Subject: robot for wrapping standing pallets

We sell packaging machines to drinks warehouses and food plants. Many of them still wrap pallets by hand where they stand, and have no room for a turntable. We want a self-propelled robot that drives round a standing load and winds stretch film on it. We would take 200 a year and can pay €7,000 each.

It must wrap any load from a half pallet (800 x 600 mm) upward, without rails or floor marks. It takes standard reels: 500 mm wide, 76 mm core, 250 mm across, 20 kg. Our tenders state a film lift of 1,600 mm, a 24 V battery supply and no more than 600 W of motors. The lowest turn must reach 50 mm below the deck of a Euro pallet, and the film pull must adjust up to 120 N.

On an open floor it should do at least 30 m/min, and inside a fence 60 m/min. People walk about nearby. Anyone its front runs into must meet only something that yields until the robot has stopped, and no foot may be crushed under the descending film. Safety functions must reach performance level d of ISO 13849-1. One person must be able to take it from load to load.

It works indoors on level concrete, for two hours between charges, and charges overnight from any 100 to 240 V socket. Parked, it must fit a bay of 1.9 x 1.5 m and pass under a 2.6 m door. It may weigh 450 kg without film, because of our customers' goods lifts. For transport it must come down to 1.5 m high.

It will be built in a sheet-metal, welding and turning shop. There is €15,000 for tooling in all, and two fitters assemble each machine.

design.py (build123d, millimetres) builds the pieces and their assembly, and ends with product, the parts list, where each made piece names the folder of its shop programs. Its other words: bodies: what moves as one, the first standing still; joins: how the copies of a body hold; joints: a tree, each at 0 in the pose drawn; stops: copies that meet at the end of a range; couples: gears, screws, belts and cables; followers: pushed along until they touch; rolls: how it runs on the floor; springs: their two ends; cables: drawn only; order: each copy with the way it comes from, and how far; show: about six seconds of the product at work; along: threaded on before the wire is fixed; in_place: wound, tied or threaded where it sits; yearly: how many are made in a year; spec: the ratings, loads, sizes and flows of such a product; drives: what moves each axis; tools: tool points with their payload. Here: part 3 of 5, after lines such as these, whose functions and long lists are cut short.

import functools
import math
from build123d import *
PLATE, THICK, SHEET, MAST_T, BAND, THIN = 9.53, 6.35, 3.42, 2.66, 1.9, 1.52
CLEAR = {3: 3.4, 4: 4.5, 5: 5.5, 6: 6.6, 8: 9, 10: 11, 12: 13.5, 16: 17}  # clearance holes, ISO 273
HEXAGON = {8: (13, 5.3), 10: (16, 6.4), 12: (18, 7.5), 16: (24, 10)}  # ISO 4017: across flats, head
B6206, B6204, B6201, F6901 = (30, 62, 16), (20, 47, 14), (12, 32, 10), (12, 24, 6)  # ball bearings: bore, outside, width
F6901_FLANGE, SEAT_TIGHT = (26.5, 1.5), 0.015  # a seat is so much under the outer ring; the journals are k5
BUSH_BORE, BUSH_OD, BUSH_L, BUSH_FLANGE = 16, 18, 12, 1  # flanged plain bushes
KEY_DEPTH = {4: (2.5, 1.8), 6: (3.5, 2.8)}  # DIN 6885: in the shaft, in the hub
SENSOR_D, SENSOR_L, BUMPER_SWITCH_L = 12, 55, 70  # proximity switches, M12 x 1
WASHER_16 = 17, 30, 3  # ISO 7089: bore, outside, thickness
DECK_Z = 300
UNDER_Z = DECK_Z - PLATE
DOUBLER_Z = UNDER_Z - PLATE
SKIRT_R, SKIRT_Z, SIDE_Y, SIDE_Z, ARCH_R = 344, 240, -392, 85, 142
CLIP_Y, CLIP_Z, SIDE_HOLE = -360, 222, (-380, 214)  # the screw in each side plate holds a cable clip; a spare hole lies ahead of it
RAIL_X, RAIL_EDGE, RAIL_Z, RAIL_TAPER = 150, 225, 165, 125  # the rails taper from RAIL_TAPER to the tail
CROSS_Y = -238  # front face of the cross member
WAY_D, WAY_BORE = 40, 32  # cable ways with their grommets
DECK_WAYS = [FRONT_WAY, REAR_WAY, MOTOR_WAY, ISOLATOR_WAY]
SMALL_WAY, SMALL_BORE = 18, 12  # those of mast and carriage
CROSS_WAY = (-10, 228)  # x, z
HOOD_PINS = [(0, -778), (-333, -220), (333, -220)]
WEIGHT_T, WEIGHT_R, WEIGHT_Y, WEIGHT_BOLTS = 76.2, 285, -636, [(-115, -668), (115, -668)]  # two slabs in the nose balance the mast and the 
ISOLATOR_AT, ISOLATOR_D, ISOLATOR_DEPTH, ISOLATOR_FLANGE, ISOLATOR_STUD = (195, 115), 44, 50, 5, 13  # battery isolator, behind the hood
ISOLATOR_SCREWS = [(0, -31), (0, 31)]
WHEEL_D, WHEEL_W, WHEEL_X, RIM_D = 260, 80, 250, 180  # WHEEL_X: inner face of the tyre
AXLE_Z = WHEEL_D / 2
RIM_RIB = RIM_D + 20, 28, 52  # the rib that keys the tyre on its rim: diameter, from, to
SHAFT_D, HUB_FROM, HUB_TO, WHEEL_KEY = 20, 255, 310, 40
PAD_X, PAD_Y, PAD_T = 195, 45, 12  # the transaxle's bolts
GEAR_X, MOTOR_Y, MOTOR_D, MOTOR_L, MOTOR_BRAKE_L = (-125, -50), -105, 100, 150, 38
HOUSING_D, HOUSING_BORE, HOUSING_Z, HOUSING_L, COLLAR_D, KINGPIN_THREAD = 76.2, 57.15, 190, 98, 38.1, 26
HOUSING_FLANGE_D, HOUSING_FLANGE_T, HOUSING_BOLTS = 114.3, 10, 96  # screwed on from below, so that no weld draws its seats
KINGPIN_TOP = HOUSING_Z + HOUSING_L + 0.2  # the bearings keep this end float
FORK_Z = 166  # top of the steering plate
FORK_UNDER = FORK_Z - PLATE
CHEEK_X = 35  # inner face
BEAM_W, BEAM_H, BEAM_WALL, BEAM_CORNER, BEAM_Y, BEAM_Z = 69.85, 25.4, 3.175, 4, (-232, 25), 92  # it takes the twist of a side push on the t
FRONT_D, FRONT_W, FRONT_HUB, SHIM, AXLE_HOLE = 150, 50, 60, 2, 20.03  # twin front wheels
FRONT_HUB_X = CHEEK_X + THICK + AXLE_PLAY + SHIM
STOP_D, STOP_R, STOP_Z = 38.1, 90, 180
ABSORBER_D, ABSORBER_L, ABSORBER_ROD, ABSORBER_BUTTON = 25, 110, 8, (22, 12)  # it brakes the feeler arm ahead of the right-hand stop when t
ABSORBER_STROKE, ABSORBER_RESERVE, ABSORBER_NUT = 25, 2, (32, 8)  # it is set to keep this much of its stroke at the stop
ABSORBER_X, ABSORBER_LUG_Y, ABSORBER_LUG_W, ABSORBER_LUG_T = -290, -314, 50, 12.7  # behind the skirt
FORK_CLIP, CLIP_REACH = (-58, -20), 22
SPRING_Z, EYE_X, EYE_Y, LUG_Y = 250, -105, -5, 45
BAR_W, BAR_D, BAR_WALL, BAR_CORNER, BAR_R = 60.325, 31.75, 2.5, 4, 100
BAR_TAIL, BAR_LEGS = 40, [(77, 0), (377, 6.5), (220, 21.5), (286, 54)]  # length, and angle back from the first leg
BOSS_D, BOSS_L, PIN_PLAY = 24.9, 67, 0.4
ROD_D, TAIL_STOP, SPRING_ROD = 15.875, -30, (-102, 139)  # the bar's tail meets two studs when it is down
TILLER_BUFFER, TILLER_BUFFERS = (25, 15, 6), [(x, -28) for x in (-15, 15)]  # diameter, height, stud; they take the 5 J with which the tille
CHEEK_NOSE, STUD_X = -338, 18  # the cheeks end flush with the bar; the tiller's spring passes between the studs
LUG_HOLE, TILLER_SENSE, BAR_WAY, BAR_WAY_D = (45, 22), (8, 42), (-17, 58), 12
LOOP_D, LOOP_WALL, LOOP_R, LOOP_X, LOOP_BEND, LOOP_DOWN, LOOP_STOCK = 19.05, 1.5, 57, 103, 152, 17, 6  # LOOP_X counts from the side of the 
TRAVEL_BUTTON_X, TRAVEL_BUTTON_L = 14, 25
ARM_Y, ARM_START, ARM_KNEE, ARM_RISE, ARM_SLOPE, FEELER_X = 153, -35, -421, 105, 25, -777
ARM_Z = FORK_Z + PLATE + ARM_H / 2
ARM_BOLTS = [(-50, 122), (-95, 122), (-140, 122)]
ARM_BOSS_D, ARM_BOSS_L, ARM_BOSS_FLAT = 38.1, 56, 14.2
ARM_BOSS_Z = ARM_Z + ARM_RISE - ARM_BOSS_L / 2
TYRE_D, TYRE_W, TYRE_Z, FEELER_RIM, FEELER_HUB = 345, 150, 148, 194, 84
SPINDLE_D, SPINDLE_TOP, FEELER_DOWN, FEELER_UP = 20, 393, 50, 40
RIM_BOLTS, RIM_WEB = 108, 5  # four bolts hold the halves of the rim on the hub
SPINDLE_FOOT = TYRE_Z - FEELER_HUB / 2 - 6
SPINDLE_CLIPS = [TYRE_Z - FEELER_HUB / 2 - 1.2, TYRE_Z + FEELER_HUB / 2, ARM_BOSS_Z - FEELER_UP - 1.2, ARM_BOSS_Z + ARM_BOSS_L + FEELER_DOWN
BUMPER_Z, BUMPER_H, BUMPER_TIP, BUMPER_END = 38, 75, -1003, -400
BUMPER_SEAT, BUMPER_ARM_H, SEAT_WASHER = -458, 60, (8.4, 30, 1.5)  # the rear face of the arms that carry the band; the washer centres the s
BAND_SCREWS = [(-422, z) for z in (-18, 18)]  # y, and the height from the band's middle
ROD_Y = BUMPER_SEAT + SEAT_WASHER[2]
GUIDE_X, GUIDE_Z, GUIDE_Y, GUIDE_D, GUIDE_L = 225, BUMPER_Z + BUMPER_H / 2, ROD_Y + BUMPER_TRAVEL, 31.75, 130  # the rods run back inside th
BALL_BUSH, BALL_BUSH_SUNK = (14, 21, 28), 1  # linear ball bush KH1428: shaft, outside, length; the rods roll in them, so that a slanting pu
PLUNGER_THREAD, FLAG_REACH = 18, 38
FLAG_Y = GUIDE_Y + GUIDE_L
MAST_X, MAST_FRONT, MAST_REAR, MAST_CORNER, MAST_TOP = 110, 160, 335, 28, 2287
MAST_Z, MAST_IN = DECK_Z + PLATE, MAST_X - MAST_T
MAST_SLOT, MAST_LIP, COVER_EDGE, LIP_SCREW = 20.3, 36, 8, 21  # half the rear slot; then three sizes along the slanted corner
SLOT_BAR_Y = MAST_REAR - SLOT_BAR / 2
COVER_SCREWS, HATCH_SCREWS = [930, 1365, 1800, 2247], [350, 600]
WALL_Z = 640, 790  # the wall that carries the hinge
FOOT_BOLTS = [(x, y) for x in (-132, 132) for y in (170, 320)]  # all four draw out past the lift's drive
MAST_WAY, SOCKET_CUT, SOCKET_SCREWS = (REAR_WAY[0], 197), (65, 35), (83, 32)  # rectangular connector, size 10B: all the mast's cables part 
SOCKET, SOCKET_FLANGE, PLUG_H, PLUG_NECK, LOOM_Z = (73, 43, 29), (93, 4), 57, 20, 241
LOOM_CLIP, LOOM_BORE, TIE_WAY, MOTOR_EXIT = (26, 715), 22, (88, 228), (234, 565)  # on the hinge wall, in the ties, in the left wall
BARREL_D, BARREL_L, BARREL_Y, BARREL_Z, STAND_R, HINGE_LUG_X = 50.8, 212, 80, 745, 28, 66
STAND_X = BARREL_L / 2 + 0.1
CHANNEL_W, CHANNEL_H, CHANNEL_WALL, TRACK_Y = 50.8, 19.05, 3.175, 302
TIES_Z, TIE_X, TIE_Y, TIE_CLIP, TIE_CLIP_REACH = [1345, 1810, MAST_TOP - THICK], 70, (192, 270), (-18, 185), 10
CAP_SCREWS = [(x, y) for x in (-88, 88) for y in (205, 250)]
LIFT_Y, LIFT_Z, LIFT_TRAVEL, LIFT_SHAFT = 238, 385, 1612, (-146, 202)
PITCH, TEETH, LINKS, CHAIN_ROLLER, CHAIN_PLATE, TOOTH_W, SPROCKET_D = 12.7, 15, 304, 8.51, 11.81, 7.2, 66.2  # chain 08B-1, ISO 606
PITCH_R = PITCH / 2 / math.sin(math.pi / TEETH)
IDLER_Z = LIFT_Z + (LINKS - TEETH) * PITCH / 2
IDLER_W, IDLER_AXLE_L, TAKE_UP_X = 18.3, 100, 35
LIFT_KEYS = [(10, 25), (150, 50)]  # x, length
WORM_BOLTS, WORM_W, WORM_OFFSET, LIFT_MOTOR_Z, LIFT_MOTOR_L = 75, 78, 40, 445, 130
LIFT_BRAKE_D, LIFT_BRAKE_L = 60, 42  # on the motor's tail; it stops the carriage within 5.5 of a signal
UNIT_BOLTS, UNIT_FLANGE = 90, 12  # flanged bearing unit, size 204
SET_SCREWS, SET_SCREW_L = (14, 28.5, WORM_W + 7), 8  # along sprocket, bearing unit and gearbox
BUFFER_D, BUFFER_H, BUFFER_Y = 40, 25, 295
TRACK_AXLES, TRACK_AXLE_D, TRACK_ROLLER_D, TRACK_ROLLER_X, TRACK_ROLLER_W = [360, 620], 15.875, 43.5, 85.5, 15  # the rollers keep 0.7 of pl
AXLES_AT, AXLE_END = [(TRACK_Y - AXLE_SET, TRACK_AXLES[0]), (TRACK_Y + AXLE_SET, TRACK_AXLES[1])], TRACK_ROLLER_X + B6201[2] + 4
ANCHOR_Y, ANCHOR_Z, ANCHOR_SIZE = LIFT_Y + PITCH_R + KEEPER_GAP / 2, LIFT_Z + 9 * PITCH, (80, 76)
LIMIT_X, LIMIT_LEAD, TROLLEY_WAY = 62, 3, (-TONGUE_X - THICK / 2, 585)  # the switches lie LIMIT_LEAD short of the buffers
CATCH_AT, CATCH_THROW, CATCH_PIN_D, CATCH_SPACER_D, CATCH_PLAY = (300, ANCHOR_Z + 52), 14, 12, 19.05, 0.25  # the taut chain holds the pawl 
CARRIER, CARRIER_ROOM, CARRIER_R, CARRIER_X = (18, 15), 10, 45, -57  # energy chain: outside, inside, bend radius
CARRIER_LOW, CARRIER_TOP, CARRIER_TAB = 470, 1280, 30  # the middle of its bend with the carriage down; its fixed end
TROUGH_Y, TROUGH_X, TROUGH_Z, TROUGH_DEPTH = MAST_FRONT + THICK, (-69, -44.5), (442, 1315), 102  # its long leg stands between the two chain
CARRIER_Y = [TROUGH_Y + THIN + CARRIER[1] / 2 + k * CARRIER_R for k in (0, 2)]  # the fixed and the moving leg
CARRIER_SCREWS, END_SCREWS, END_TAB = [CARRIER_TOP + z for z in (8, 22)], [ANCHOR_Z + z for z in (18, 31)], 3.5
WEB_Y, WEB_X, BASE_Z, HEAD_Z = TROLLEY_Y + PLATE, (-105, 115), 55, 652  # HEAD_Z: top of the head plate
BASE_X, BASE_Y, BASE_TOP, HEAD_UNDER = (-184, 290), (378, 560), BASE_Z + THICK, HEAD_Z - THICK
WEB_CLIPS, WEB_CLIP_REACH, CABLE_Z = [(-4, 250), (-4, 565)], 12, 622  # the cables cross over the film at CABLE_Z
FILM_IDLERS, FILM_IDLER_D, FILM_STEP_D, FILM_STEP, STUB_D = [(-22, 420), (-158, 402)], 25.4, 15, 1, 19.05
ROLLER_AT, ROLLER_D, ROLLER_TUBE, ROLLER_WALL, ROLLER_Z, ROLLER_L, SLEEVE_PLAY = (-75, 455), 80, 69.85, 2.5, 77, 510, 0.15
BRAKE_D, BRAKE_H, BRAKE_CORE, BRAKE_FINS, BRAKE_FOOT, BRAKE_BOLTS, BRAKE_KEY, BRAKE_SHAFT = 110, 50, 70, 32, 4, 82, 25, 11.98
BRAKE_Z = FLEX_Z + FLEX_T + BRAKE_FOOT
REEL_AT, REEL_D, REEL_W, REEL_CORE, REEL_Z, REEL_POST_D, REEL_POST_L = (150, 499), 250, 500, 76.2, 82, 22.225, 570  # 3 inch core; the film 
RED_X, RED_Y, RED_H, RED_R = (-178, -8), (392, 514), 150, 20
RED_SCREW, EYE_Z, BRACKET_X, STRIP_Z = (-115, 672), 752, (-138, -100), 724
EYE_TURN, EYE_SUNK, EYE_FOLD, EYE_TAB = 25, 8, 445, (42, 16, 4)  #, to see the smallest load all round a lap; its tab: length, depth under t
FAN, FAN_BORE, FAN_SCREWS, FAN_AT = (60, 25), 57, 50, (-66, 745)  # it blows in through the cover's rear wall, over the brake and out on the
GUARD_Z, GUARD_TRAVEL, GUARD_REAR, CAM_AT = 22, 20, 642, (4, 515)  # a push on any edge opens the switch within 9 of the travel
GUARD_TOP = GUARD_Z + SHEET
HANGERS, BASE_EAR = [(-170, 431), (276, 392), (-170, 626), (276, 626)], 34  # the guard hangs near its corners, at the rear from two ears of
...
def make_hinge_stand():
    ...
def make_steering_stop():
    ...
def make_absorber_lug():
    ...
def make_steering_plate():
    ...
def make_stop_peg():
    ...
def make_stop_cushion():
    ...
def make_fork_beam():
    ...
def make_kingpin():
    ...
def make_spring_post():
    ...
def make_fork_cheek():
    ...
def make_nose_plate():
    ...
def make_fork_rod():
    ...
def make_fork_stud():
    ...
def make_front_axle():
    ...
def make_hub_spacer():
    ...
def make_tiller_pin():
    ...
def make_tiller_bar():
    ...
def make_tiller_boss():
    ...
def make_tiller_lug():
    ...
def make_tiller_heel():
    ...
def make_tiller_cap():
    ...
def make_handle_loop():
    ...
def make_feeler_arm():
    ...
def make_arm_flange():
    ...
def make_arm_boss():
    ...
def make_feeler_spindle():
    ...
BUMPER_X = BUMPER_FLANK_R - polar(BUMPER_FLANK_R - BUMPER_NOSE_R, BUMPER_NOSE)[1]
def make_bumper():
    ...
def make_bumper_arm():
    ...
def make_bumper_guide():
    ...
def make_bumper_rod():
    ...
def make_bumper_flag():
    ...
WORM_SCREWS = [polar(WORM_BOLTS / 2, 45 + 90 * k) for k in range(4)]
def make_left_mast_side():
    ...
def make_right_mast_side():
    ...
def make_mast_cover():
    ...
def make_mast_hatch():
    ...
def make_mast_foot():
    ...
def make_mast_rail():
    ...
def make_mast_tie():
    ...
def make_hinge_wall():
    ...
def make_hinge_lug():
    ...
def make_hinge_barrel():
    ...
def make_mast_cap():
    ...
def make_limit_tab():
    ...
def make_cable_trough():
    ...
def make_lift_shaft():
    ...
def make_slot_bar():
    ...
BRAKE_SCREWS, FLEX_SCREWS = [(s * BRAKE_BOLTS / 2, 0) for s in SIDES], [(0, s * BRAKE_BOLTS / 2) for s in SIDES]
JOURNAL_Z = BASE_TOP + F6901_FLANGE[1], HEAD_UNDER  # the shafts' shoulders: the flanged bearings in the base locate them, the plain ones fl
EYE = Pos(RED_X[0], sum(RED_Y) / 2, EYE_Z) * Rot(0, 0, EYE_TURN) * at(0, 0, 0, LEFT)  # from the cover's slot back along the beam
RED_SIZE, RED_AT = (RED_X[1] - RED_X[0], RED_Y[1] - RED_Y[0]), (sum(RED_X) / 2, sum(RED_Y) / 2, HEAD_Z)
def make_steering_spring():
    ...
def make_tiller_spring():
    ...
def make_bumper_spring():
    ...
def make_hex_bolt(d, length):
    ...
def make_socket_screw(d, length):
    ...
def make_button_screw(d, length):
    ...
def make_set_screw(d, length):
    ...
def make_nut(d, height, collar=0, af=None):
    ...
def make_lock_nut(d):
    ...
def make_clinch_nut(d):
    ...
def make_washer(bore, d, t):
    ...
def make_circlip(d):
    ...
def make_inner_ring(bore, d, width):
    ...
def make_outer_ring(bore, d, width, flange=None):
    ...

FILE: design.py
def make_bush():
    bore, body, low = BUSH_BORE / 2, BUSH_OD / 2, BUSH_FLANGE - BUSH_L
    with BuildPart() as bush:
        spin((bore, low), (body - 0.45, low), (body, low + 0.8), (body, 0), (12, 0), (12, BUSH_FLANGE), (bore, BUSH_FLANGE))
    return bush.part


def make_ball_bush():
    shaft, d, length = BALL_BUSH
    with BuildPart() as bush:
        add(tube(d, shaft + 0.04, length))
        lead_in(bush, d, size=1)
    return bush.part


def make_key(width, length):
    with BuildPart() as key:
        with BuildSketch():
            SlotOverall(length, width)
        extrude(amount=width)
    return key.part


def make_grommet(panel, d=WAY_D, inside=WAY_BORE, over=4):
    bore, hole, rim = inside / 2, d / 2, d / 2 + over
    with BuildPart() as grommet:
        spin((bore, -2.2), (rim, -2.2, 1), (rim, 0), (hole, 0), (hole, panel), (rim, panel), (rim, panel + 2.2, 1), (bore, panel + 2.2))
    return grommet.part


def make_eye_bolt():  # DIN 444, M10 x 80, about the middle of its eye
    with BuildPart() as bolt:
        round_bar(10, -80, 0)
        round_bar(20, -6, 6, Rot(90, 0, 0))
        holes(10, [(0, 0)], Plane.XZ)
    return bolt.part


def make_buffer(d, height, stud):
    with BuildPart() as buffer:
        spin((0, -stud), (stud / 2, -stud), (stud / 2, 0), (d / 2, 0), (d / 2, height, 2), (0, height))
    return buffer.part


def make_shock_absorber():
    with BuildPart() as absorber:
        round_bar(ABSORBER_D, 0, ABSORBER_L)
        lead_in(absorber, ABSORBER_D, size=1)
        round_bar(ABSORBER_ROD + 0.1, 0, 2 * ABSORBER_STROKE, mode=Mode.SUBTRACT)
    return absorber.part


def make_absorber_rod():
    with BuildPart() as rod:
        round_bar(ABSORBER_ROD, ABSORBER_BUTTON[1] / 2, ABSORBER_BUTTON[1] + 2 * ABSORBER_STROKE)
    return rod.part


def make_absorber_button():
    d, height = ABSORBER_BUTTON
    with BuildPart() as cap:
        spin((0, 0), (d / 2, 0, 3), (d / 2, height), (0, height))
        round_bar(ABSORBER_ROD, height / 2, height, mode=Mode.SUBTRACT)
    return cap.part


def make_spacer():
    with BuildPart() as spacer:
        prism(5.5, 0, SPACER)
        round_bar(3, -6, 0)
        round_bar(3, SPACER - 6, SPACER, mode=Mode.SUBTRACT)
    return spacer.part


def make_gland():
    with BuildPart() as gland:
        spin((0, -8), (8, -8), (8, 0), (7.6, 0), (7.6, 5.5), (10.6, 5.5), (10.6, 20), (7.6, 25), (0, 25))
        prism(19, 0, 3.5)
        round_bar(8, -8, 25, mode=Mode.SUBTRACT)
    return gland.part


def make_cable_clip(bore, screw, reach):
    ring = bore / 2 + 2
    with BuildPart() as clip:
        block((-screw - 1, reach), (-screw, screw), (0, 2))
        round_bar(2 * ring, -screw, screw, at(reach, 0, ring, BACK))
        holes(bore, [(reach, ring)], Plane.XZ)
        holes(screw + 0.4, [(0, 0)], reach=2)
    return clip.part


# ================================================================ bought units: drive and wheels
def make_transaxle_case():
    with BuildPart() as case:
        with BuildSketch(Plane.YZ.offset(GEAR_X[0])):  # spur gears and differential
            SlotCenterPoint((MOTOR_Y / 2, 0), (0, 0), MOTOR_D + 4)
            Circle(65)
        extrude(amount=GEAR_X[1] - GEAR_X[0])
        fillet(case.faces().filter_by(Axis.X).edges(), 2)
        round_bar(44, 15 - WHEEL_X, WHEEL_X - 15, ACROSS)
        for s in SIDES:
            block((s * PAD_X - 20, s * PAD_X + 20), (-PAD_Y - 15, PAD_Y + 15), (RAIL_Z - AXLE_Z - PAD_T, RAIL_Z - AXLE_Z))
            block((s * PAD_X - 20, s * PAD_X + 20), (-22, 22), (0, RAIL_Z - AXLE_Z))
            round_bar(25.1, RAIL_X, WHEEL_X, at(0, 0, 0, (s, 0, 0)), Mode.SUBTRACT)
        holes(CLEAR[10], corners(2 * PAD_X, 2 * PAD_Y), reach=50)
    return case.part


def make_drive_motor():
    with BuildPart() as motor:
        round_bar(MOTOR_D, 0, MOTOR_L)
        chamfer(motor.edges().sort_by(Axis.Z)[-1], 4)
        for z in (MOTOR_L - 22, MOTOR_L - 48):  # terminal studs
            round_bar(10, 0, MOTOR_D / 2 + 12, at(0, 0, z, BACK))
    return motor.part


def make_drive_brake():
    with BuildPart() as brake:
        round_bar(84, 0, MOTOR_BRAKE_L)
        chamfer(brake.edges().sort_by(Axis.Z)[-1], 3)
        block((-6, 6), (-66, 0), (12, 18))  # release lever, to push the robot by hand
        block((-10, 10), (0, 50), (6, 28))  # plug of the coil and the Hall sensor
    return brake.part


def make_half_shaft():
    with BuildPart() as shaft:
        round_bar(25, RAIL_X, HUB_FROM)
        round_bar(SHAFT_D, HUB_FROM, HUB_TO - 1)
        round_bar(12, HUB_TO - 1, WHEEL_X + WHEEL_W)
        keyway(SHAFT_D, 6, WHEEL_KEY, (HUB_FROM + HUB_TO) / 2)
    return shaft.part


def solid_tyre(d, rim, width, edge):
    with BuildPart() as tyre:
        spin((rim / 2, 0), (d / 2, 0, edge), (d / 2, width, edge), (rim / 2, width))
    return tyre.part

def make_rear_tyre():
    with BuildPart() as tyre:
        add(solid_tyre(WHEEL_D, RIM_D, WHEEL_W, 16))
        round_bar(*RIM_RIB, mode=Mode.SUBTRACT)
    return tyre.part


def make_rear_rim():
    r, low, high = RIM_D / 2, HUB_FROM - WHEEL_X, HUB_TO - WHEEL_X
    with BuildPart() as rim:
        spin((0, low), (22, low), (24, high - 6, 6), (r - 8, high + 4, 6), (r - 6, 1), (r, 1), (r, WHEEL_W - 1), (r - 8, WHEEL_W - 1, 3), (r - 16, high + 12, 8), (36, high), (0, high))
        add(Pos(0, 0, RIM_RIB[1]) * tube(RIM_RIB[0], RIM_D - 2, RIM_RIB[2] - RIM_RIB[1]))
        keyed_bore(SHAFT_D, 6, 0, WHEEL_W)
    return rim.part


def make_front_tyre():
    return solid_tyre(FRONT_D, FRONT_D - 26, FRONT_W, 6)


def hub_seats(length):
    """Cuts the seats of two bearings 6204 into a hub about z = 0."""
    round_bar(41, -length / 2, length / 2, mode=Mode.SUBTRACT)
    for z in (-length / 2, length / 2 - B6204[2]):
        round_bar(B6204[1] - SEAT_TIGHT, z, z + B6204[2], mode=Mode.SUBTRACT)


def make_front_hub():
    r, hub, rim = FRONT_D / 2 - 13, FRONT_HUB / 2, FRONT_W / 2
    half = [(0, hub), (29, hub), (31, 5, 4), (r - 6, 5, 4), (r - 5, rim), (r, rim)]
    with BuildPart() as centre:
        spin(*half, *((p[0], -p[1], *p[2:]) for p in half[::-1]))
        hub_seats(FRONT_HUB)
    return centre.part


def make_feeler_tyre():
    r, w, bead = TYRE_D / 2, TYRE_W / 2, FEELER_RIM / 2 - 11
    with BuildPart() as tyre:
        with BuildSketch(Plane.XZ):
            for t, mode in ((0, Mode.ADD), (9, Mode.SUBTRACT)):  # casing, and the air in it
                half = [(bead, w - 15 - t), (bead + 12, w - 15 - t, 4), (bead + 28, w - t, 30 - t), (r - 4 - t, w - t, 42 - t), (r - t, 0, 400)]
                add(outline(*half, *((p[0], -p[1], *p[2:]) for p in half[-2::-1])), mode=mode)
            with Locations(*((r - 0.05 * abs(z) - 0.5, z) for z in (-30, -10, 10, 30)), *((r - 9, s * (w - 22)) for s in SIDES), *((r - 28, s * (w - 4)) for s in SIDES)):
                Circle(2.6, mode=Mode.SUBTRACT)  # grooves between the ribs
        revolve(axis=Axis.Z)
    return tyre.part


def make_feeler_rim():
    r, w, bead, t = FEELER_RIM / 2, TYRE_W / 2 - 15, FEELER_RIM / 2 - 11, 2.5
    half = [(bead - 16 - t, t), (bead - 14 - t, w - 34, 4), (bead - t, w - 22, 4), (bead - t, w + t, 5), (r - 3, w + t, 2), (r - 1, w + 7), (r + 1, w + 6), (r - 1.5, w), (bead, w), (bead, w - 23), (bead - 14, w - 35), (bead - 16, 0)]
    with BuildPart() as rim:
        spin((bead - 16 - t, 0), *half)
        mirror(about=Plane.XY)
    return rim.part


def make_feeler_hub():
    with BuildPart() as hub:
        round_bar(56, -FEELER_HUB / 2, FEELER_HUB / 2)
        lead_in(hub, 56, size=1.5)
        round_bar(FEELER_RIM - 59, -RIM_WEB / 2, RIM_WEB / 2)
        with BuildSketch():  # heads and nuts of the rim's bolts
            with PolarLocations(RIM_BOLTS / 2, 4, 50):
                RegularPolygon(HEXAGON[8][0] / 2, 6, major_radius=False)
        extrude(amount=RIM_WEB / 2 + HEXAGON[8][1], both=True)
        hub_seats(FEELER_HUB)
        round_bar(8, 0, 28, Pos(polar(52, 20)))  # valve
    return hub.part


# ================================================================ bought units: lift and film
def set_screw_hole(z):
    round_bar(6, 0, 30, at(0, 0, z, BACK), Mode.SUBTRACT)


def make_worm_gearbox():
    with BuildPart() as box:
        block((-50, WORM_OFFSET + 28), (-50, LIFT_MOTOR_Z - LIFT_Z), (0, WORM_W))
        fillet(box.edges().filter_by(Axis.Z), 12)
        round_bar(35, 0, WORM_W, mode=Mode.SUBTRACT)
        holes(6, WORM_SCREWS, reach=12)
    return box.part


def make_worm_output():
    with BuildPart() as output:
        round_bar(34.9, 1, WORM_W + 14)
        keyed_bore(SHAFT_D, 6, 0, WORM_W + 14)
        set_screw_hole(SET_SCREWS[2])
    return output.part


def make_lift_motor():
    with BuildPart() as motor:
        spin((0, 0), (30, 0), (30, 6), (37, 10), (37, LIFT_MOTOR_L, 3), (0, LIFT_MOTOR_L))
        block((-15, 15), (-52, 0), (LIFT_MOTOR_L - 42, LIFT_MOTOR_L - 2))  # terminal box of motor, brake and encoder
    return motor.part


def make_lift_brake():
    with BuildPart() as brake:  # its cap holds the encoder
        round_bar(LIFT_BRAKE_D, 0, LIFT_BRAKE_L)
        chamfer(brake.edges().sort_by(Axis.Z)[-1], 3)
    return brake.part


def make_unit_housing():
    with BuildPart() as housing:
        with BuildSketch():
            Circle(30)
            with Locations((0, -UNIT_BOLTS / 2), (0, UNIT_BOLTS / 2)):
                Circle(11.5)
            make_hull()
        extrude(amount=UNIT_FLANGE)
        spin((0, UNIT_FLANGE), (28.5, UNIT_FLANGE), (27, 25.5), (0, 25.5))
        round_bar(28.3, 0, 30, mode=Mode.SUBTRACT)
        holes(12, [(0, s * UNIT_BOLTS / 2) for s in SIDES])
    return housing.part


def make_unit_ring():
    with BuildPart() as ring:
        round_bar(28.2, 2.3, 33.3)
        round_bar(SHAFT_D, 0, 34, mode=Mode.SUBTRACT)
        set_screw_hole(SET_SCREWS[1])
    return ring.part


def teeth():
    """Adds the rim of a sprocket about z = 0, with a tooth gap on +x."""
    tip, root, w = SPROCKET_D / 2, SPROCKET_D / 2 - PITCH / 2, TOOTH_W / 2
    spin((0, -w), (root, -w), (tip, 1.6 - w), (tip, w - 1.6), (root, w), (0, w))
    seat = CHAIN_ROLLER / 2 + 0.05
    with BuildSketch() as gap:
        add(outline((PITCH_R - 1.6, 0.35 - seat), (tip + 1, -6.4), (tip + 1, 6.4), (PITCH_R - 1.6, seat - 0.35)))
        with Locations((PITCH_R, 0)):
            Circle(seat)
    extrude([(Rot(0, 0, 360 * k / TEETH) * gap.sketch).face() for k in range(TEETH)], w, both=True, mode=Mode.SUBTRACT)


def make_sprocket():
    with BuildPart() as sprocket:
        teeth()
        round_bar(45, 0, 28 - TOOTH_W / 2)
        keyed_bore(SHAFT_D, 6, -TOOTH_W, 28)
        set_screw_hole(SET_SCREWS[0])
    return sprocket.part


def make_idler_sprocket():
    with BuildPart() as sprocket:
        teeth()
        round_bar(44, -6, 6)
        round_bar(24.1, -6, 6, mode=Mode.SUBTRACT)
    return sprocket.part


def make_idler_ring():
    return tube(24, 16, IDLER_W)


def chain_links():
    """The place of each link; the lower sprocket turns about z, the upper one lies on +x."""
    run, span = (LINKS - TEETH) / 2, IDLER_Z - LIFT_Z
    pins = []
    for s in range(LINKS):
        along, back = s % (LINKS // 2), s >= LINKS // 2
        p = Vector(along * PITCH, PITCH_R) if along < run else Vector(span, 0) + Vector(polar(PITCH_R, 90 - (along - run) * 360 / TEETH))
        pins.append(Vector(span, 0) - p if back else p)
    return [Location((p + q) / 2, (0, 0, math.degrees(math.atan2(q.Y - p.Y, q.X - p.X)))) for p, q in zip(pins, pins[1:] + pins[:1])]


def chain_link(inside, outside, pin):
    with BuildPart() as link:
        with BuildSketch(Plane.XY.offset(inside / 2), Plane.XY.offset(-outside / 2)):
            SlotCenterToCenter(PITCH, CHAIN_PLATE)
        extrude(amount=(outside - inside) / 2)
        with GridLocations(PITCH, 0, 2, 1):
            Cylinder(pin / 2, outside)
            if pin == CHAIN_ROLLER:
                Cylinder(2.26, outside, mode=Mode.SUBTRACT)
    return link.solid()


def make_chain():
    links = chain_link(7.75, 11.3, CHAIN_ROLLER), chain_link(11.4, 14.5, 4.45)
    return Part(Compound([links[k % 2].moved(place) for k, place in enumerate(chain_links())]).wrapped)


def carrier_section():
    with BuildSketch() as section:
        Rectangle(*CARRIER)
        Rectangle(CARRIER_ROOM, CARRIER_ROOM, mode=Mode.SUBTRACT)
    return section.sketch


def make_energy_chain():
    (fixed, moving), (w, h) = CARRIER_Y, CARRIER
    with BuildPart() as chain:
        with BuildLine(Plane.YZ) as path:
            Line((fixed, CARRIER_TOP), (fixed, CARRIER_LOW))
            CenterArc((fixed + CARRIER_R, CARRIER_LOW), CARRIER_R, 180, 180)
            Line((moving, CARRIER_LOW), (moving, ANCHOR_Z))
        sweep(Pos(0, fixed, CARRIER_TOP) * carrier_section(), path.wire())
        block((-w / 2, w / 2), (fixed - h / 2, fixed - 3), (CARRIER_TOP, CARRIER_TOP + CARRIER_TAB))  # the fixed bracket
        holes(4, [(0, z) for z in CARRIER_SCREWS], Plane.XZ.offset(-fixed), h)
    return chain.part


def make_energy_chain_end():
    face = ANCHOR_Y - CARRIER_Y[1]
    with BuildPart() as end:
        extrude(carrier_section(), 10)
        block((-CARRIER[0] / 2, CARRIER[0] / 2), (face - END_TAB, face), (5, ANCHOR_SIZE[1] / 2))
        holes(CLEAR[4], [(0, z - ANCHOR_Z) for z in END_SCREWS], Plane.XZ.offset(-face), END_TAB)
    return end.part


def make_film_brake():
    with BuildPart() as brake:
        with BuildSketch():
            Circle(BRAKE_CORE / 2)
            with PolarLocations(BRAKE_D / 2, BRAKE_FINS):
                Rectangle(BRAKE_D / 4, 2, align=(Align.MAX, Align.CENTER))
        extrude(amount=BRAKE_H)
        for p in BRAKE_SCREWS:
            round_bar(13, -BRAKE_FOOT, 14, Pos(p))
        round_bar(25.1, 0, BRAKE_H, mode=Mode.SUBTRACT)
        holes(5, BRAKE_SCREWS, reach=10)
    return brake.part


def make_brake_rotor():
    low = JOURNAL_Z[1] + F6901[2] - BRAKE_Z
    with BuildPart() as rotor:
        round_bar(25, 0, BRAKE_H)
        round_bar(17, low, 0)  # its hub stands on the upper bearing
        keyed_bore(F6901[0], 4, low, BRAKE_H)
    return rotor.part


def make_cover_fan():
    side, depth = FAN
    with BuildPart() as fan:
        with BuildSketch():
            RectangleRounded(side, side, 4)
            Circle(FAN_BORE / 2, mode=Mode.SUBTRACT)
        extrude(amount=depth)
        round_bar(31, 1, depth)
        with BuildSketch(Plane.XY.offset(depth - 3)):  # struts
            with PolarLocations(0, 3, 90):
                Rectangle(side / 2 - 1, 4, align=(Align.MIN, Align.CENTER))
        extrude(amount=3)
        with PolarLocations(21, 7), Locations(Pos(0, 0, depth / 2 - 1) * Rot(50, 0, 0)):  # blades
            Box(12, 16, 1)
        holes(CLEAR[4], corners(FAN_SCREWS, FAN_SCREWS))
    return fan.part


def make_film_reel():
    return tube(REEL_D, REEL_CORE, REEL_W)


# ================================================================ bought units: electrics
def barrel_sensor(d, length):
    """Its face lies on z = 0, its lead leaves at the far end."""
    with BuildPart() as sensor:
        round_bar(d, 0, length)
        lead_in(sensor, d)
    return sensor.part


def make_proximity_switch():
    return barrel_sensor(SENSOR_D, SENSOR_L)


def make_bumper_switch():
    return barrel_sensor(SENSOR_D, BUMPER_SWITCH_L)


def make_guard_switch():
    w, length, h = SWITCH
    with BuildPart() as switch:  # about the cam's axis
        block((-w / 2, w / 2), (-SWITCH_GAP - length, -SWITCH_GAP), (0, h))
        fillet(switch.edges().filter_by(Axis.Z), 2)
        holes(SWITCH_STEM + 0.1, [(0, h / 2)], Plane.XZ.offset(SWITCH_GAP), 18)
        holes(CLEAR[4], SWITCH_SCREWS)
    return switch.part


def make_guard_plunger():
    axle = at(0, -(CAM_TIP + SWITCH_ROLLER) / 2, SWITCH[2] / 2, FRONT)
    with BuildPart() as plunger:
        round_bar(SWITCH_STEM, 0, 24, axle)
        round_bar(SWITCH_ROLLER, -2, 2, axle * ACROSS)
    return plunger.part


def make_mast_socket():
    (length, w, h), (flange, t) = SOCKET, SOCKET_FLANGE
    with BuildPart() as socket:  # it hangs under the mast's foot
        with BuildSketch():
            RectangleRounded(flange, w, 4)
        extrude(amount=-t)
        with BuildSketch():
            RectangleRounded(length, w, 4)
        extrude(amount=-h)
        with BuildSketch():  # the insert's terminals
            RectangleRounded(SOCKET_CUT[0] - 1, SOCKET_CUT[1] - 1, 3)
        extrude(amount=PLATE)
        block((-30, 30), (-13, 13), (-h, 14 - h), Mode.SUBTRACT)
        for s in SIDES:  # locking levers
            block((-20, 20), (s * w / 2, s * (w / 2 + 3)), (-h - 8, -12))
        holes(CLEAR[4], corners(*SOCKET_SCREWS), reach=t)
    return socket.part


def make_mast_plug():
    length, w, h = SOCKET
    with BuildPart() as plug:
        with BuildSketch(Plane.XY.offset(-h)):
            RectangleRounded(length, w, 4)
        extrude(amount=-PLUG_H)
        block((-30, 30), (-13, 13), (-h, 14 - h))
        round_bar(WAY_BORE, 0, w / 2 + PLUG_NECK, at(0, 0, LOOM_Z - DECK_Z, FRONT))  # gland
    return plug.part


def make_battery_isolator():
    with BuildPart() as isolator:
        with BuildSketch():
            SlotOverall(80, ISOLATOR_D + 6, rotation=90)
        extrude(amount=ISOLATOR_FLANGE)
        round_bar(ISOLATOR_D, 12 - ISOLATOR_DEPTH, 0)
        round_bar(26, 0, 20)
        block((-20, 20), (-4, 4), (20, 40))  # key
        for s in SIDES:
            round_bar(12, -ISOLATOR_DEPTH, 0, Pos(s * ISOLATOR_STUD, 0))
        holes(CLEAR[5], ISOLATOR_SCREWS)
    return isolator.part


def make_photocell():
    return barrel_sensor(18, 60)


def make_travel_button():
    with BuildPart() as button:
        spin((0, -TRAVEL_BUTTON_L), (8, -TRAVEL_BUTTON_L), (8, 0), (9.5, 0), (9.5, 1.5), (8, 2.5), (6, 2.5), (6, 4, 1), (0, 4))
    return button.part


def operator(*head):
    """A 22 mm panel unit, with its threaded barrel and the socket for its lead."""
    with BuildPart() as unit:
        spin((0, -BUTTON_L), (8, -BUTTON_L), (8, 8 - BUTTON_L), (10, 8 - BUTTON_L), (10, -18), (11, -18), (11, 0), *head)
    return unit.part


def make_push_button():
    return operator((15, 0), (15, 9, 1.5), (12, 9), (12, 12, 1.5), (0, 12))


def make_stop_button():
    return operator((15, 0), (15, 10), (10, 12), (10, 20), (20, 22), (20, 34, 7), (0, 35))


def make_buzzer():
    return operator((15, 0), (15, 14, 5), (0, 14))


def make_touch_panel():
    w, h, depth = SCREEN_CASE
    with BuildPart() as panel:
        block((-w / 2, w / 2), (-h / 2, h / 2), (-depth, 0))
        fillet(panel.edges().filter_by(Axis.Z), 4)
        holes(3, corners(*SCREEN_SCREWS), reach=8)
    return panel.part


def make_touch_glass():
    with BuildPart() as glass:
        with BuildSketch():
            RectangleRounded(*SCREEN, 2)
        extrude(amount=FASCIA_T)
    return glass.part


def make_terminal_strip():
    with BuildPart() as strip:
        block((-31.5, 31.5), (-8.25, 8.25), (0, 4))
        with Locations((0, 0, 4)), GridLocations(8, 0, 8, 1):
            Box(6, 16.5, 9, align=BASE)
        for p in STRIP_SCREWS:
            round_bar(6, 4, 14, Pos(p), Mode.SUBTRACT)
        holes(CLEAR[3], STRIP_SCREWS)
    return strip.part


def make_battery():
    w, length, h = BATTERY
    with BuildPart() as battery:
        block((-w / 2, w / 2), (-length / 2, length / 2), (0, h))
        fillet(battery.edges().filter_by(Axis.Z), 8)
        chamfer(battery.faces().sort_by(Axis.Z)[-1].edges(), 4)
        for s in SIDES:  # M8 terminals
            round_bar(POLE_D, h, h + POLE_H, Pos(-POLE[0], s * POLE[1]))
    return battery.part


def make_terminal_boot():
    r = POLE_D / 2 - 0.3  # it grips by its stretch
    with BuildPart() as boot:  # drawn over a pole, with the cable in its neck
        spin((r, 0), (r + 3, 0), (r + 3, POLE_H + 3, 3), (6, POLE_H + 3), (6, POLE_H + 8), (4, POLE_H + 8), (4, POLE_H), (r, POLE_H))
    return boot.part


TERMINALS = {  # studs and plugs on each unit's face, from its middle
    "Charger": [(-60, 35), (62, 38), (62, 12), (0, 42)], "Traction controller": [(-55, 30), (55, 30), (-20, -30), (20, -30), (-55, -30), (0, 30)],
    "Contactor": [(0, 16), (0, -16)], "Lift driver": [(-28, 20), (0, 20), (28, 20), (28, -20), (-28, -20)], "Fuse holder": [(-22, 0), (22, 0)],
    "Safety relay": [*((u, v) for v in (10, -10) for u in (-36, -18, 0, 18)), (36, -10), (36, 10)], "Fuse box": [(30, 0), (10, 0), (-10, 0), (-30, 0)], "Gate receiver": [(20, 0)]}


def make_unit(name):
    x, z, w, h, depth = UNITS[name]
    with BuildPart() as unit:
        block((-w / 2, w / 2), (-h / 2, h / 2), (0, depth - 12))
        fillet(unit.edges().filter_by(Axis.Z), 4)
        block((-w / 2 - EAR, w / 2 + EAR), (-h / 2, h / 2), (0, EAR_T))
        holes(CLEAR[5], ears(name))
        for u, v in TERMINALS[name]:
            round_bar(12, depth - 12, depth, Pos(-u, v))
        if name == "Charger":
            with Locations((0, -12, depth - 12)), GridLocations(10, 0, 9, 1):
                Box(3, 70, 10, align=BASE)  # cooling fins
    return unit.part


def make_mains_plug():  # CEE 7/7, lying on its side
    with BuildPart() as plug:
        spin((0, 0), (6, 0), (8, 22), (18.5, 40, 6), (18.5, 60), (0, 60))
        for s in SIDES:
            round_bar(4.8, 60, 79, Pos(s * 9.5, 0))
    return plug.part


def key_seat(d, width, z):
    return Plane.YZ.offset(d / 2 - KEY_DEPTH[width][0]).location * Pos(0, z) * Rot(0, 0, 90)


CHAIN = at(0, LIFT_Y, LIFT_Z, LEFT, UP)
LIFT = CHAIN * Rot(0, 0, 90)
HUBS = [LIFT, at(-MAST_X, LIFT_Y, LIFT_Z, RIGHT, FRONT), LIFT * Pos(0, 0, MAST_X)]  # sprocket, bearing unit, gearbox
IDLER = CHAIN * Pos(IDLER_Z - LIFT_Z, 0, 0)
REAR_AXLES = [at(0, 0, AXLE_Z, (s, 0, 0)) for s in SIDES]
FRONT_AXLES = [FORK * at(0, 0, FRONT_D / 2, (s, 0, 0)) for s in SIDES]
GUIDES = [at(s * GUIDE_X, 0, GUIDE_Z, BACK, (-s, 0, 0)) for s in SIDES]
TRACKS = [at(s * TRACK_ROLLER_X, y, z, (s, 0, 0)) for y, z in AXLES_AT for s in SIDES]
CATCH = at(0, *CATCH_AT, LEFT)
CLIPS = [at(s * (SKIRT_R - THICK), CLIP_Y, CLIP_Z, (-s, 0, 0)) for s in SIDES]
LIMITS_Z, RAIL_FRONT = [TRACK_AXLES[0] + LIMIT_LEAD, TRACK_AXLES[1] + LIFT_TRAVEL - LIMIT_LEAD], TRACK_Y - CHANNEL_W / 2
SENSORS = [  # each switch's face, and how far behind it its lock nut bears
    *((at(s * (GUIDE_X - FLAG_REACH), FLAG_Y - 1.5, GUIDE_Z, FRONT), FLAG_Y - 1.5 - CROSS_Y) for s in SIDES),
    (FORK * at(-BAR_W / 2 - 2, *TILLER_SENSOR, RIGHT), CHEEK_X + THICK - BAR_W / 2 - 2),
    *((at(LIMIT_X, TRACK_Y - 10, z, FRONT), TRACK_Y - 10 - RAIL_FRONT + THICK) for z in LIMITS_Z)]
GUARD_SWITCH = Pos(*CAM_AT, BASE_TOP)
LOOP_CLIP = at(*TIE_CLIP, TIES_Z[0], DOWN, FRONT)
WALL_CLIP = at(LOOM_CLIP[0], MAST_FRONT + THICK, LOOM_CLIP[1], BACK)
GUARD_CLIPS = [at(x, WEB_Y + THICK, z, BACK) for x, z in WEB_CLIPS]
BAND_PLACES = [at(s * BUMPER_X, y, GUIDE_Z + z, (s, 0, 0)) for s in SIDES for y, z in BAND_SCREWS]
CONNECTOR, ISOLATOR = Pos(*MAST_WAY, DECK_Z), Pos(*ISOLATOR_AT, DECK_Z)
COVER_FAN = at(FAN_AT[0], RED_Y[1] - THIN, FAN_AT[1], FRONT)
BOX_STRIP = at(BOX_STRIP_AT[0], BOX_PLAN[-1][1] - THIN, BOX_STRIP_AT[1], FRONT, UP)
COVER_PLACES = [lip(s, LIP_SCREW, z) for s in SIDES for z in HATCH_SCREWS + COVER_SCREWS]
RED_PLACES = [at(RED_SCREW[0], y, RED_SCREW[1], way) for y, way in zip(RED_Y, (FRONT, BACK))]
PHOTOCELL = EYE * Pos(0, 0, EYE_SUNK)
STRIP = at(BRACKET_X[0] + SHEET, RED_AT[1], STRIP_Z, LEFT)
BUZZER = at(BUZZER_AT[0], BOX_PLAN[-1][1], BUZZER_AT[1], BACK)
BUTTON_NUTS = [*(FACE * at(x, z, 0, DOWN) for x, z in [*BUTTONS, STOP_BUTTON]), BUZZER * at(0, 0, -THIN, DOWN)]
LIFT_MOTOR = Pos(MAST_X + WORM_W / 2, LIFT_Y + WORM_OFFSET, LIFT_MOTOR_Z)
BATTERIES = [Pos(s * BATTERY_X, BATTERY_Y, BATTERY_Z) * Rot(0, 0, 90 + 90 * s) for s in SIDES]  # their poles lie outboard, 290 apart
POLES = [p * Pos(-POLE[0], end * POLE[1], BATTERY[2]) for p in BATTERIES for end in SIDES]
CUSHIONS = [*(at(x * BATTERY_X, BATTERY_Y + y * TRAY_Y, DECK_Z + TRAY_H - CUSHION[1] / 2 - 1, (0, -y, 0)) for x, y in corners(2, 2)),  # in the tray, in the strap, between the blocks
            *(at(s * STRAP_X, BATTERY_Y, BATTERY_Z + BATTERY[2] / 2, (-s, 0, 0), UP) for s in SIDES), *(at(-BATTERY_GAP / 2, BATTERY_Y + s * POLE[1], BATTERY_Z + BATTERY[2] / 2, LEFT, UP) for s in SIDES)]
BOARD_PLACE = on_panel(*BOARD_AT, SPACER)
WELL_FLOOR = WELL_Z + HOOD_WALL / 2
PLUG = at(-35, -280, WELL_FLOOR + 18.5, LEFT)
TRIM_X = FLANK_X - FLANK_LEAN * (TRIM_AT[1] - FLANK_Z) + HOOD_WALL / 2 + GLUE
BUMPER_SPRINGS = [(Vector(s * GUIDE_X, CROSS_Y, GUIDE_Z), Vector(s * GUIDE_X, BUMPER_SEAT, GUIDE_Z)) for s in SIDES]
GUARD_SPRINGS = [(Vector(x, y, BASE_Z), Vector(x, y, GUARD_TOP)) for x, y in HANGERS]
CAM_ENDS = Vector(*CAM_AT, BASE_Z), Vector(*CAM_AT, GUARD_TOP + CAM_FOOT[1])


def strung(a, b):
    return Location(Plane(a, z_dir=b - a))


def each(piece, places):
    return [place * piece for place in places]


if __name__ == "__main__":
    rings_6204 = [*(axle * Pos(0, 0, z) for axle in FRONT_AXLES for z in (FRONT_HUB_X, FRONT_HUB_X + FRONT_HUB - B6204[2])), *(FEELER * Pos(0, 0, z) for z in (SPINDLE_CLIPS[0] + 1.2, SPINDLE_CLIPS[1] - B6204[2]))]
    rings_6206 = [KINGPIN * Pos(0, 0, z) for z in (HOUSING_Z, HOUSING_Z + HOUSING_L - B6206[2])]
    rings_f6901 = [at(x, y, JOURNAL_Z[0], DOWN) for x, y in [*FILM_IDLERS, ROLLER_AT]]
    rings_6901 = [at(x, y, JOURNAL_Z[1]) for x, y in [*FILM_IDLERS, ROLLER_AT]]
    m10x35, m8x16 = make_hex_bolt(10, 35), make_hex_bolt(8, 16)
    assembly = Compound(children=[
        # chassis
        Pos(0, 0, UNDER_Z) * make_deck(),  # Deck-1
        Pos(0, 0, DOUBLER_Z) * make_deck_doubler(),  # Deck doubler-1
        *each(make_nose_weight(), [Pos(0, 0, DECK_Z + k * WEIGHT_T) for k in range(2)]),  # Nose weight
        *each(make_hex_bolt(12, 200), [Pos(x, y, DECK_Z + 2 * WEIGHT_T) for x, y in WEIGHT_BOLTS]),  # Weight bolt
        *each(make_lock_nut(12), [at(x, y, DOUBLER_Z, DOWN) for x, y in WEIGHT_BOLTS]),  # Weight nut
        Location() * make_skirt(),  # Skirt-1
        Location() * make_left_rail(),  # Left rail-1
        Location() * make_right_rail(),  # Right rail-1
        Pos(0, CROSS_Y + PLATE, 0) * UPRIGHT * make_cross_member(),  # Cross member-1
        KINGPIN * Pos(0, 0, HOUSING_Z) * make_kingpin_housing(),  # Kingpin housing-1
        *each(make_socket_screw(8, 25), [at(p.X, p.Y, DOUBLER_Z - HOUSING_FLANGE_T, DOWN) for p in HOUSING_SCREWS]),  # Housing screw
        Pos(EYE_X, LUG_Y + PLATE, SPRING_Z) * UPRIGHT * make_spring_lug(),  # Spring lug-1
        *each(make_hood_pin(), [Pos(x, y, UNDER_Z) for x, y in HOOD_PINS]),  # Hood pin
        *each(make_hinge_stand(), [Pos(x, BARREL_Y, BARREL_Z) * ACROSS for x in (-STAND_X - PLATE, STAND_X)]),  # Hinge stand
        *each(make_grommet(PLATE), [*(Pos(x, y, UNDER_Z) for x, y in DECK_WAYS), at(CROSS_WAY[0], CROSS_Y, CROSS_WAY[1], BACK)]),  # Chassis grommet
        *each(make_cable_clip(8, 8, CLIP_REACH), CLIPS),  # Cable clip
        *each(make_button_screw(8, 20), [p * at(0, 0, -THICK, DOWN) for p in CLIPS]),  # Clip screw
        *each(make_lock_nut(8), [p * Pos(0, 0, 2) for p in CLIPS]),  # Clip nut
        # drive
        Pos(0, 0, AXLE_Z) * make_transaxle_case(),  # Transaxle case-1
        Pos(GEAR_X[1], MOTOR_Y, AXLE_Z) * ACROSS * make_drive_motor(),  # Drive motor-1
        Pos(GEAR_X[1] + MOTOR_L, MOTOR_Y, AXLE_Z) * ACROSS * make_drive_brake(),  # Drive brake-1
        *each(make_half_shaft(), REAR_AXLES),  # Half shaft
        *each(m10x35, [at(x, y, RAIL_Z - PAD_T, DOWN) for x, y in corners(2 * PAD_X, 2 * PAD_Y)]),  # Transaxle bolt
        *each(make_lock_nut(10), [at(x, y, RAIL_Z + THICK) for x, y in corners(2 * PAD_X, 2 * PAD_Y)]),  # Transaxle nut
        *each(make_key(6, WHEEL_KEY), [p * key_seat(SHAFT_D, 6, (HUB_FROM + HUB_TO) / 2) for p in REAR_AXLES]),  # Wheel key
        *each(make_rear_tyre(), [p * Pos(0, 0, WHEEL_X) for p in REAR_AXLES]),  # Rear tyre
        *each(make_rear_rim(), [p * Pos(0, 0, WHEEL_X) for p in REAR_AXLES]),  # Rear rim
        *each(make_washer(13, 37, 3), [*(p * Pos(0, 0, HUB_TO) for p in REAR_AXLES), KINGPIN * Pos(0, 0, KINGPIN_TOP)]),  # Large washer
        *each(make_lock_nut(12), [p * Pos(0, 0, HUB_TO + 3) for p in REAR_AXLES]),  # Wheel nut
        # steering
        FORK * Pos(0, 0, FORK_UNDER) * make_steering_plate(),  # Steering plate-1
        FORK * Pos(0, 0, FORK_UNDER) * make_kingpin(),  # Kingpin-1

        FORK * Pos(*POST_AT, FORK_UNDER) * make_spring_post(),  # Spring post-1
        FORK * Pos(*PEG_AT, FORK_UNDER) * make_stop_peg(),  # Stop peg-1
        FORK * Pos(*PEG_AT, FORK_Z) * make_stop_cushion(),  # Stop cushion-1
        FORK * at(0, BEAM_Y[0], BEAM_Z + BEAM_H / 2, BACK) * make_fork_beam(),  # Fork beam-1
        FORK * Pos(*FORK_CLIP, FORK_Z) * make_cable_clip(10, 8, CLIP_REACH),  # Fork clip-1
        FORK * Pos(*FORK_CLIP, FORK_Z + 2) * make_button_screw(8, 10),  # Fork clip screw-1
        *each(make_fork_cheek(), [FORK * Pos(x, 0, 0) * ACROSS for x in (-CHEEK_X - THICK, CHEEK_X)]),  # Fork cheek
        FORK * Pos(-CHEEK_X - THICK, *SPRING_ROD) * ACROSS * make_fork_rod(),  # Fork rod-1
        NOSE_PLATE * make_nose_plate(),  # Nose plate-1
        *each(make_buffer(*TILLER_BUFFER), [NOSE_PLATE * at(x, z, 0, DOWN) for x, z in TILLER_BUFFERS]),  # Tiller buffer
        *each(make_fork_stud(), [FORK * at(s * STUD_X, *DOWN_STUD, (s, 0, 0)) for s in SIDES]),  # Fork stud
        *each(make_inner_ring(*B6206), rings_6206),  # 6206 inner ring
        *each(make_outer_ring(*B6206), rings_6206),  # 6206 outer ring
        KINGPIN * Pos(0, 0, KINGPIN_TOP + 3) * make_hex_bolt(12, 25),  # Kingpin bolt-1
        *each(make_steering_stop(), [Pos(p.X, p.Y, STOP_Z) for p in STOPS]),  # Steering stop
        Pos(ABSORBER_X, ABSORBER_LUG_Y + ABSORBER_LUG_T, ARM_Z) * UPRIGHT * make_absorber_lug(),  # Absorber lug-1
        ABSORBER * Pos(0, 0, ABSORBER_BUTTON[1] + ABSORBER_RESERVE) * make_shock_absorber(),  # Shock absorber-1
        ABSORBER * make_absorber_rod(),  # Absorber rod-1
        ABSORBER * make_absorber_button(),  # Absorber button-1
        *each(make_nut(ABSORBER_D, ABSORBER_NUT[1], af=ABSORBER_NUT[0]), [at(ABSORBER_X, ABSORBER_LUG_Y, ARM_Z, FRONT), at(ABSORBER_X, ABSORBER_LUG_Y + ABSORBER_LUG_T, ARM_Z, BACK)]),  # Absorber nut
        strung(*STEER_ENDS) * make_steering_spring(),  # Steering spring-1
        at(EYE_X, EYE_Y, SPRING_Z, FRONT) * make_eye_bolt(),  # Eye bolt-1
        *each(make_nut(10, 8.4), [at(EYE_X, LUG_Y, SPRING_Z, FRONT), at(EYE_X, LUG_Y + PLATE, SPRING_Z, BACK)]),  # Eye bolt nut
        FRONT_AXLES[1] * make_front_axle(),  # Front axle-1
        *each(make_washer(20.1, 28, SHIM), [p * Pos(0, 0, FRONT_HUB_X - SHIM) for p in FRONT_AXLES]),  # Shim
        *each(make_hub_spacer(), [p * Pos(0, 0, FRONT_HUB_X + B6204[2]) for p in FRONT_AXLES]),  # Hub spacer
        *each(make_front_hub(), [p * Pos(0, 0, FRONT_HUB_X + FRONT_HUB / 2) for p in FRONT_AXLES]),  # Front hub
        *each(make_front_tyre(), [p * Pos(0, 0, FRONT_HUB_X + (FRONT_HUB - FRONT_W) / 2) for p in FRONT_AXLES]),  # Front tyre
        *each(make_inner_ring(*B6204), rings_6204),  # 6204 inner ring
        *each(make_outer_ring(*B6204), rings_6204),  # 6204 outer ring
        *each(make_circlip(20), [*(p * Pos(0, 0, FRONT_HUB_X + FRONT_HUB) for p in FRONT_AXLES), *(FEELER * Pos(0, 0, z) for z in SPINDLE_CLIPS)]),  # Circlip 20
        # tiller
        TILLER * make_tiller_bar(),  # Tiller bar-1
        TILLER * Pos(-BOSS_L / 2, 0, 0) * ACROSS * make_tiller_boss(),  # Tiller boss-1
        TILLER * Pos(-THICK / 2, 0, 0) * ACROSS * make_tiller_lug(),  # Tiller lug-1
        TILLER * Pos(0, 0, -BAR_TAIL) * make_tiller_heel(),  # Tiller heel-1
        GRIP * make_tiller_cap(),  # Tiller cap-1
        GRIP * CAP_SCREW * make_button_screw(5, 10),  # Tiller cap screw-1
        *each(make_handle_loop(), [GRIP * at(s * BAR_W / 2, 0, -LOOP_DOWN, (0, -s, 0), (s, 0, 0)) for s in SIDES]),  # Handle loop
        *each(make_travel_button(), [GRIP * Pos(s * TRAVEL_BUTTON_X, 0, 0) for s in SIDES]),  # Travel button
        TILLER * at(BAR_WAY[0], BAR_D / 2, BAR_WAY[1], FRONT) * make_grommet(BAR_WALL, BAR_WAY_D, 6, 1.3),  # Tiller grommet-1
        TILLER * ACROSS * make_tiller_pin(),  # Tiller pin-1
        *each(make_bush(), [*(TILLER * at(s * BOSS_L / 2, 0, 0, (s, 0, 0)) for s in SIDES), GUARD_SWITCH]),  # Bush
        *each(make_washer(*WASHER_16), [TILLER * at(s * (CHEEK_X + THICK), 0, 0, (s, 0, 0)) for s in SIDES]),  # Pin washer
        *each(make_circlip(16), [*(TILLER * at(s * (CHEEK_X + THICK + WASHER_16[2] + PIN_PLAY), 0, 0, (s, 0, 0)) for s in SIDES), *(IDLER * Pos(0, 0, z) for z in (-IDLER_W / 2 - 1, IDLER_W / 2))]),  # Circlip 16
        strung(*TILLER_ENDS) * make_tiller_spring(),  # Tiller spring-1
        # feeler
        KINGPIN * Pos(0, ARM_Y, ARM_Z) * make_feeler_arm(),  # Feeler arm-1
        KINGPIN * Pos(0, 0, FORK_Z) * make_arm_flange(),  # Arm flange-1
        FEELER * Pos(0, 0, ARM_BOSS_Z) * make_arm_boss(),  # Arm boss-1
        *each(m10x35, [KINGPIN * at(x, y, FORK_UNDER, DOWN) for x, y in ARM_BOLTS]),  # Arm bolt
        *each(make_lock_nut(10), [KINGPIN * Pos(x, y, FORK_Z + PLATE) for x, y in ARM_BOLTS]),  # Arm nut
        FEELER * at(0.025 - SPINDLE_D / 2 - 20, 0, ARM_Z + ARM_RISE, RIGHT) * make_hex_bolt(8, 20),  # Clamp bolt-1
        FEELER * at(-ARM_BOSS_D / 2, 0, ARM_Z + ARM_RISE, RIGHT) * make_nut(8, 6.8),  # Clamp nut-1
        FEELER * Pos(0, 0, SPINDLE_FOOT) * make_feeler_spindle(),  # Feeler spindle-1
        FEELER * Pos(0, 0, TYRE_Z) * make_feeler_tyre(),  # Feeler tyre-1
        FEELER * Pos(0, 0, TYRE_Z) * make_feeler_rim(),  # Feeler rim-1
        FEELER * Pos(0, 0, TYRE_Z) * make_feeler_hub(),  # Feeler hub-1
        # bumper
        Pos(0, 0, BUMPER_Z) * make_bumper(),  # Bumper-1
        *each(make_bumper_guide(), [p * Pos(0, 0, GUIDE_Y) for p in GUIDES]),  # Bumper guide
        *each(make_ball_bush(), [p * Pos(0, 0, y) for y in (GUIDE_Y + BALL_BUSH_SUNK, FLAG_Y - BALL_BUSH_SUNK - BALL_BUSH[2]) for p in GUIDES]),  # Ball bush
        *each(make_bumper_rod(), [p * Pos(0, 0, ROD_Y) for p in GUIDES]),  # Bumper rod
        *each(make_washer(*SEAT_WASHER), [p * Pos(0, 0, BUMPER_SEAT) for p in GUIDES]),  # Seat washer
        *each(make_bumper_arm(), [p * Pos(0, 0, BUMPER_SEAT) for p in GUIDES]),  # Bumper arm
        *each(make_button_screw(8, 10), BAND_PLACES),  # Band screw
        *each(make_bumper_flag(), [p * Pos(0, 0, FLAG_Y) for p in GUIDES]),  # Bumper flag
        *each(m8x16, [*(p * at(0, 0, BUMPER_SEAT - THICK, DOWN) for p in GUIDES), *(p * Pos(0, 0, FLAG_Y + SHEET) for p in GUIDES)]),  # Bumper bolt
        *each(make_bumper_spring(), [strung(*ends) for ends in BUMPER_SPRINGS]),  # Bumper spring
        *each(make_bumper_switch(), [p for p, nut in SENSORS[:2]]),  # Bumper switch
        *each(make_proximity_switch(), [p for p, nut in SENSORS[2:]]),  # Proximity switch
        *each(make_nut(12, 6), [p * Pos(0, 0, nut) for p, nut in SENSORS]),  # Switch nut
        # mast
        Pos(0, 0, DECK_Z) * make_mast_foot(),  # Mast foot-1
        Location() * make_left_mast_side(),  # Left mast side-1
        Location() * make_right_mast_side(),  # Right mast side-1
        *each(make_mast_rail(), [Pos(s * MAST_IN, TRACK_Y, MAST_Z) * Rot(0, 0, s * 90) for s in SIDES]),  # Mast rail
        Pos(0, SLOT_BAR_Y, MAST_Z) * make_slot_bar(),  # Slot bar-1
        LOOP_CLIP * make_cable_clip(6, 5, TIE_CLIP_REACH),  # Loop clip-1
        LOOP_CLIP * Pos(0, 0, 2) * make_button_screw(5, 8),  # Loop clip screw-1
        WALL_CLIP * make_cable_clip(LOOM_BORE, 5, CLIP_REACH),  # Loom clip-1
        WALL_CLIP * Pos(0, 0, 2) * make_button_screw(5, 8),  # Loom clip screw-1
        *each(make_grommet(THICK, SMALL_WAY, SMALL_BORE, 1.6), [Pos(*TIE_WAY, z) for z in TIES_Z[:2]]),  # Tie grommet
        at(MAST_IN, *MOTOR_EXIT, LEFT) * make_grommet(MAST_T, SMALL_WAY, SMALL_BORE, 1.3),  # Motor grommet-1
        CONNECTOR * make_mast_socket(),  # Mast socket-1
        *each(make_button_screw(4, 12), [CONNECTOR * at(x, y, -SOCKET_FLANGE[1], DOWN) for x, y in corners(*SOCKET_SCREWS)]),  # Socket screw
        CONNECTOR * make_mast_plug(),  # Mast plug-1
        Location() * make_cable_trough(),  # Cable trough-1
        Pos(CARRIER_X, 0, 0) * make_energy_chain(),  # Energy chain-1
        *each(make_button_screw(4, 6), [at(CARRIER_X, TROUGH_Y, z, FRONT) for z in CARRIER_SCREWS]),  # Trough screw
        *each(make_mast_tie(), [Pos(0, 0, z) for z in TIES_Z]),  # Mast tie
        Pos(0, MAST_FRONT + THICK, WALL_Z[0]) * UPRIGHT * make_hinge_wall(),  # Hinge wall-1
        *each(make_hinge_lug(), [Pos(x, BARREL_Y, BARREL_Z) * ACROSS for x in (-HINGE_LUG_X - PLATE, HINGE_LUG_X)]),  # Hinge lug
        Pos(-BARREL_L / 2, BARREL_Y, BARREL_Z) * ACROSS * make_hinge_barrel(),  # Hinge barrel-1
        *each(make_limit_tab(), [Pos(LIMIT_X, RAIL_FRONT, z) * UPRIGHT for z in LIMITS_Z]),  # Limit tab
        at(-STAND_X - PLATE, BARREL_Y, BARREL_Z, RIGHT) * make_hex_bolt(16, 260),  # Hinge bolt-1
        at(STAND_X + PLATE, BARREL_Y, BARREL_Z, LEFT) * make_washer(*WASHER_16),  # Hinge washer-1
        at(STAND_X + PLATE + 3, BARREL_Y, BARREL_Z, LEFT) * make_lock_nut(16),  # Hinge nut-1
        *each(m10x35, [Pos(x, y, MAST_Z) for x, y in FOOT_BOLTS]),  # Mast bolt
        *each(make_lock_nut(10), [at(x, y, UNDER_Z, DOWN) for x, y in FOOT_BOLTS]),  # Mast nut
        Location() * make_mast_cover(),  # Mast cover-1
        Location() * make_mast_hatch(),  # Mast hatch-1
        *each(make_clinch_nut(5), [p * at(0, 0, -MAST_T, DOWN) for p in COVER_PLACES]),  # Cover nut
        *each(make_button_screw(5, 8), [p * Pos(0, 0, THIN) for p in COVER_PLACES]),  # Cover screw
        Pos(0, 0, MAST_TOP) * make_mast_cap(),  # Mast cap-1
        *each(make_button_screw(6, 16), [Pos(x, y, MAST_TOP + THICK) for x, y in CAP_SCREWS]),  # Cap screw
        *each(make_buffer(BUFFER_D, BUFFER_H, 8), [at(0, BUFFER_Y, MAST_Z), at(0, BUFFER_Y, MAST_TOP, DOWN)]),  # Buffer
        # lift
        Pos(MAST_X, LIFT_Y, LIFT_Z) * ACROSS * make_worm_gearbox(),  # Worm gearbox-1
        HUBS[2] * make_worm_output(),  # Worm output-1
        LIFT_MOTOR * make_lift_motor(),  # Lift motor-1
        LIFT_MOTOR * Pos(0, 0, LIFT_MOTOR_L) * make_lift_brake(),  # Lift brake-1
        *each(make_socket_screw(6, 12), [at(MAST_IN, LIFT_Y + y, LIFT_Z + z, RIGHT) for y, z in WORM_SCREWS]),  # Gearbox screw
        LIFT * make_lift_shaft(),  # Lift shaft-1
        LIFT * key_seat(SHAFT_D, 6, LIFT_KEYS[0][0]) * make_key(6, LIFT_KEYS[0][1]),  # Sprocket key-1
        LIFT * key_seat(SHAFT_D, 6, LIFT_KEYS[1][0]) * make_key(6, LIFT_KEYS[1][1]),  # Gearbox key-1
        HUBS[0] * make_sprocket(),  # Sprocket-1
        *each(make_set_screw(6, SET_SCREW_L), [hub * at(0, SHAFT_D / 2 + SET_SCREW_L, z, BACK) for hub, z in zip(HUBS, SET_SCREWS)]),  # Set screw
        HUBS[1] * make_unit_housing(),  # Bearing unit housing-1
        HUBS[1] * make_unit_ring(),  # Bearing unit ring-1
        *each(make_hex_bolt(10, 30), [at(-MAST_X - UNIT_FLANGE, LIFT_Y, LIFT_Z + s * UNIT_BOLTS / 2, RIGHT) for s in SIDES]),  # Bearing unit bolt
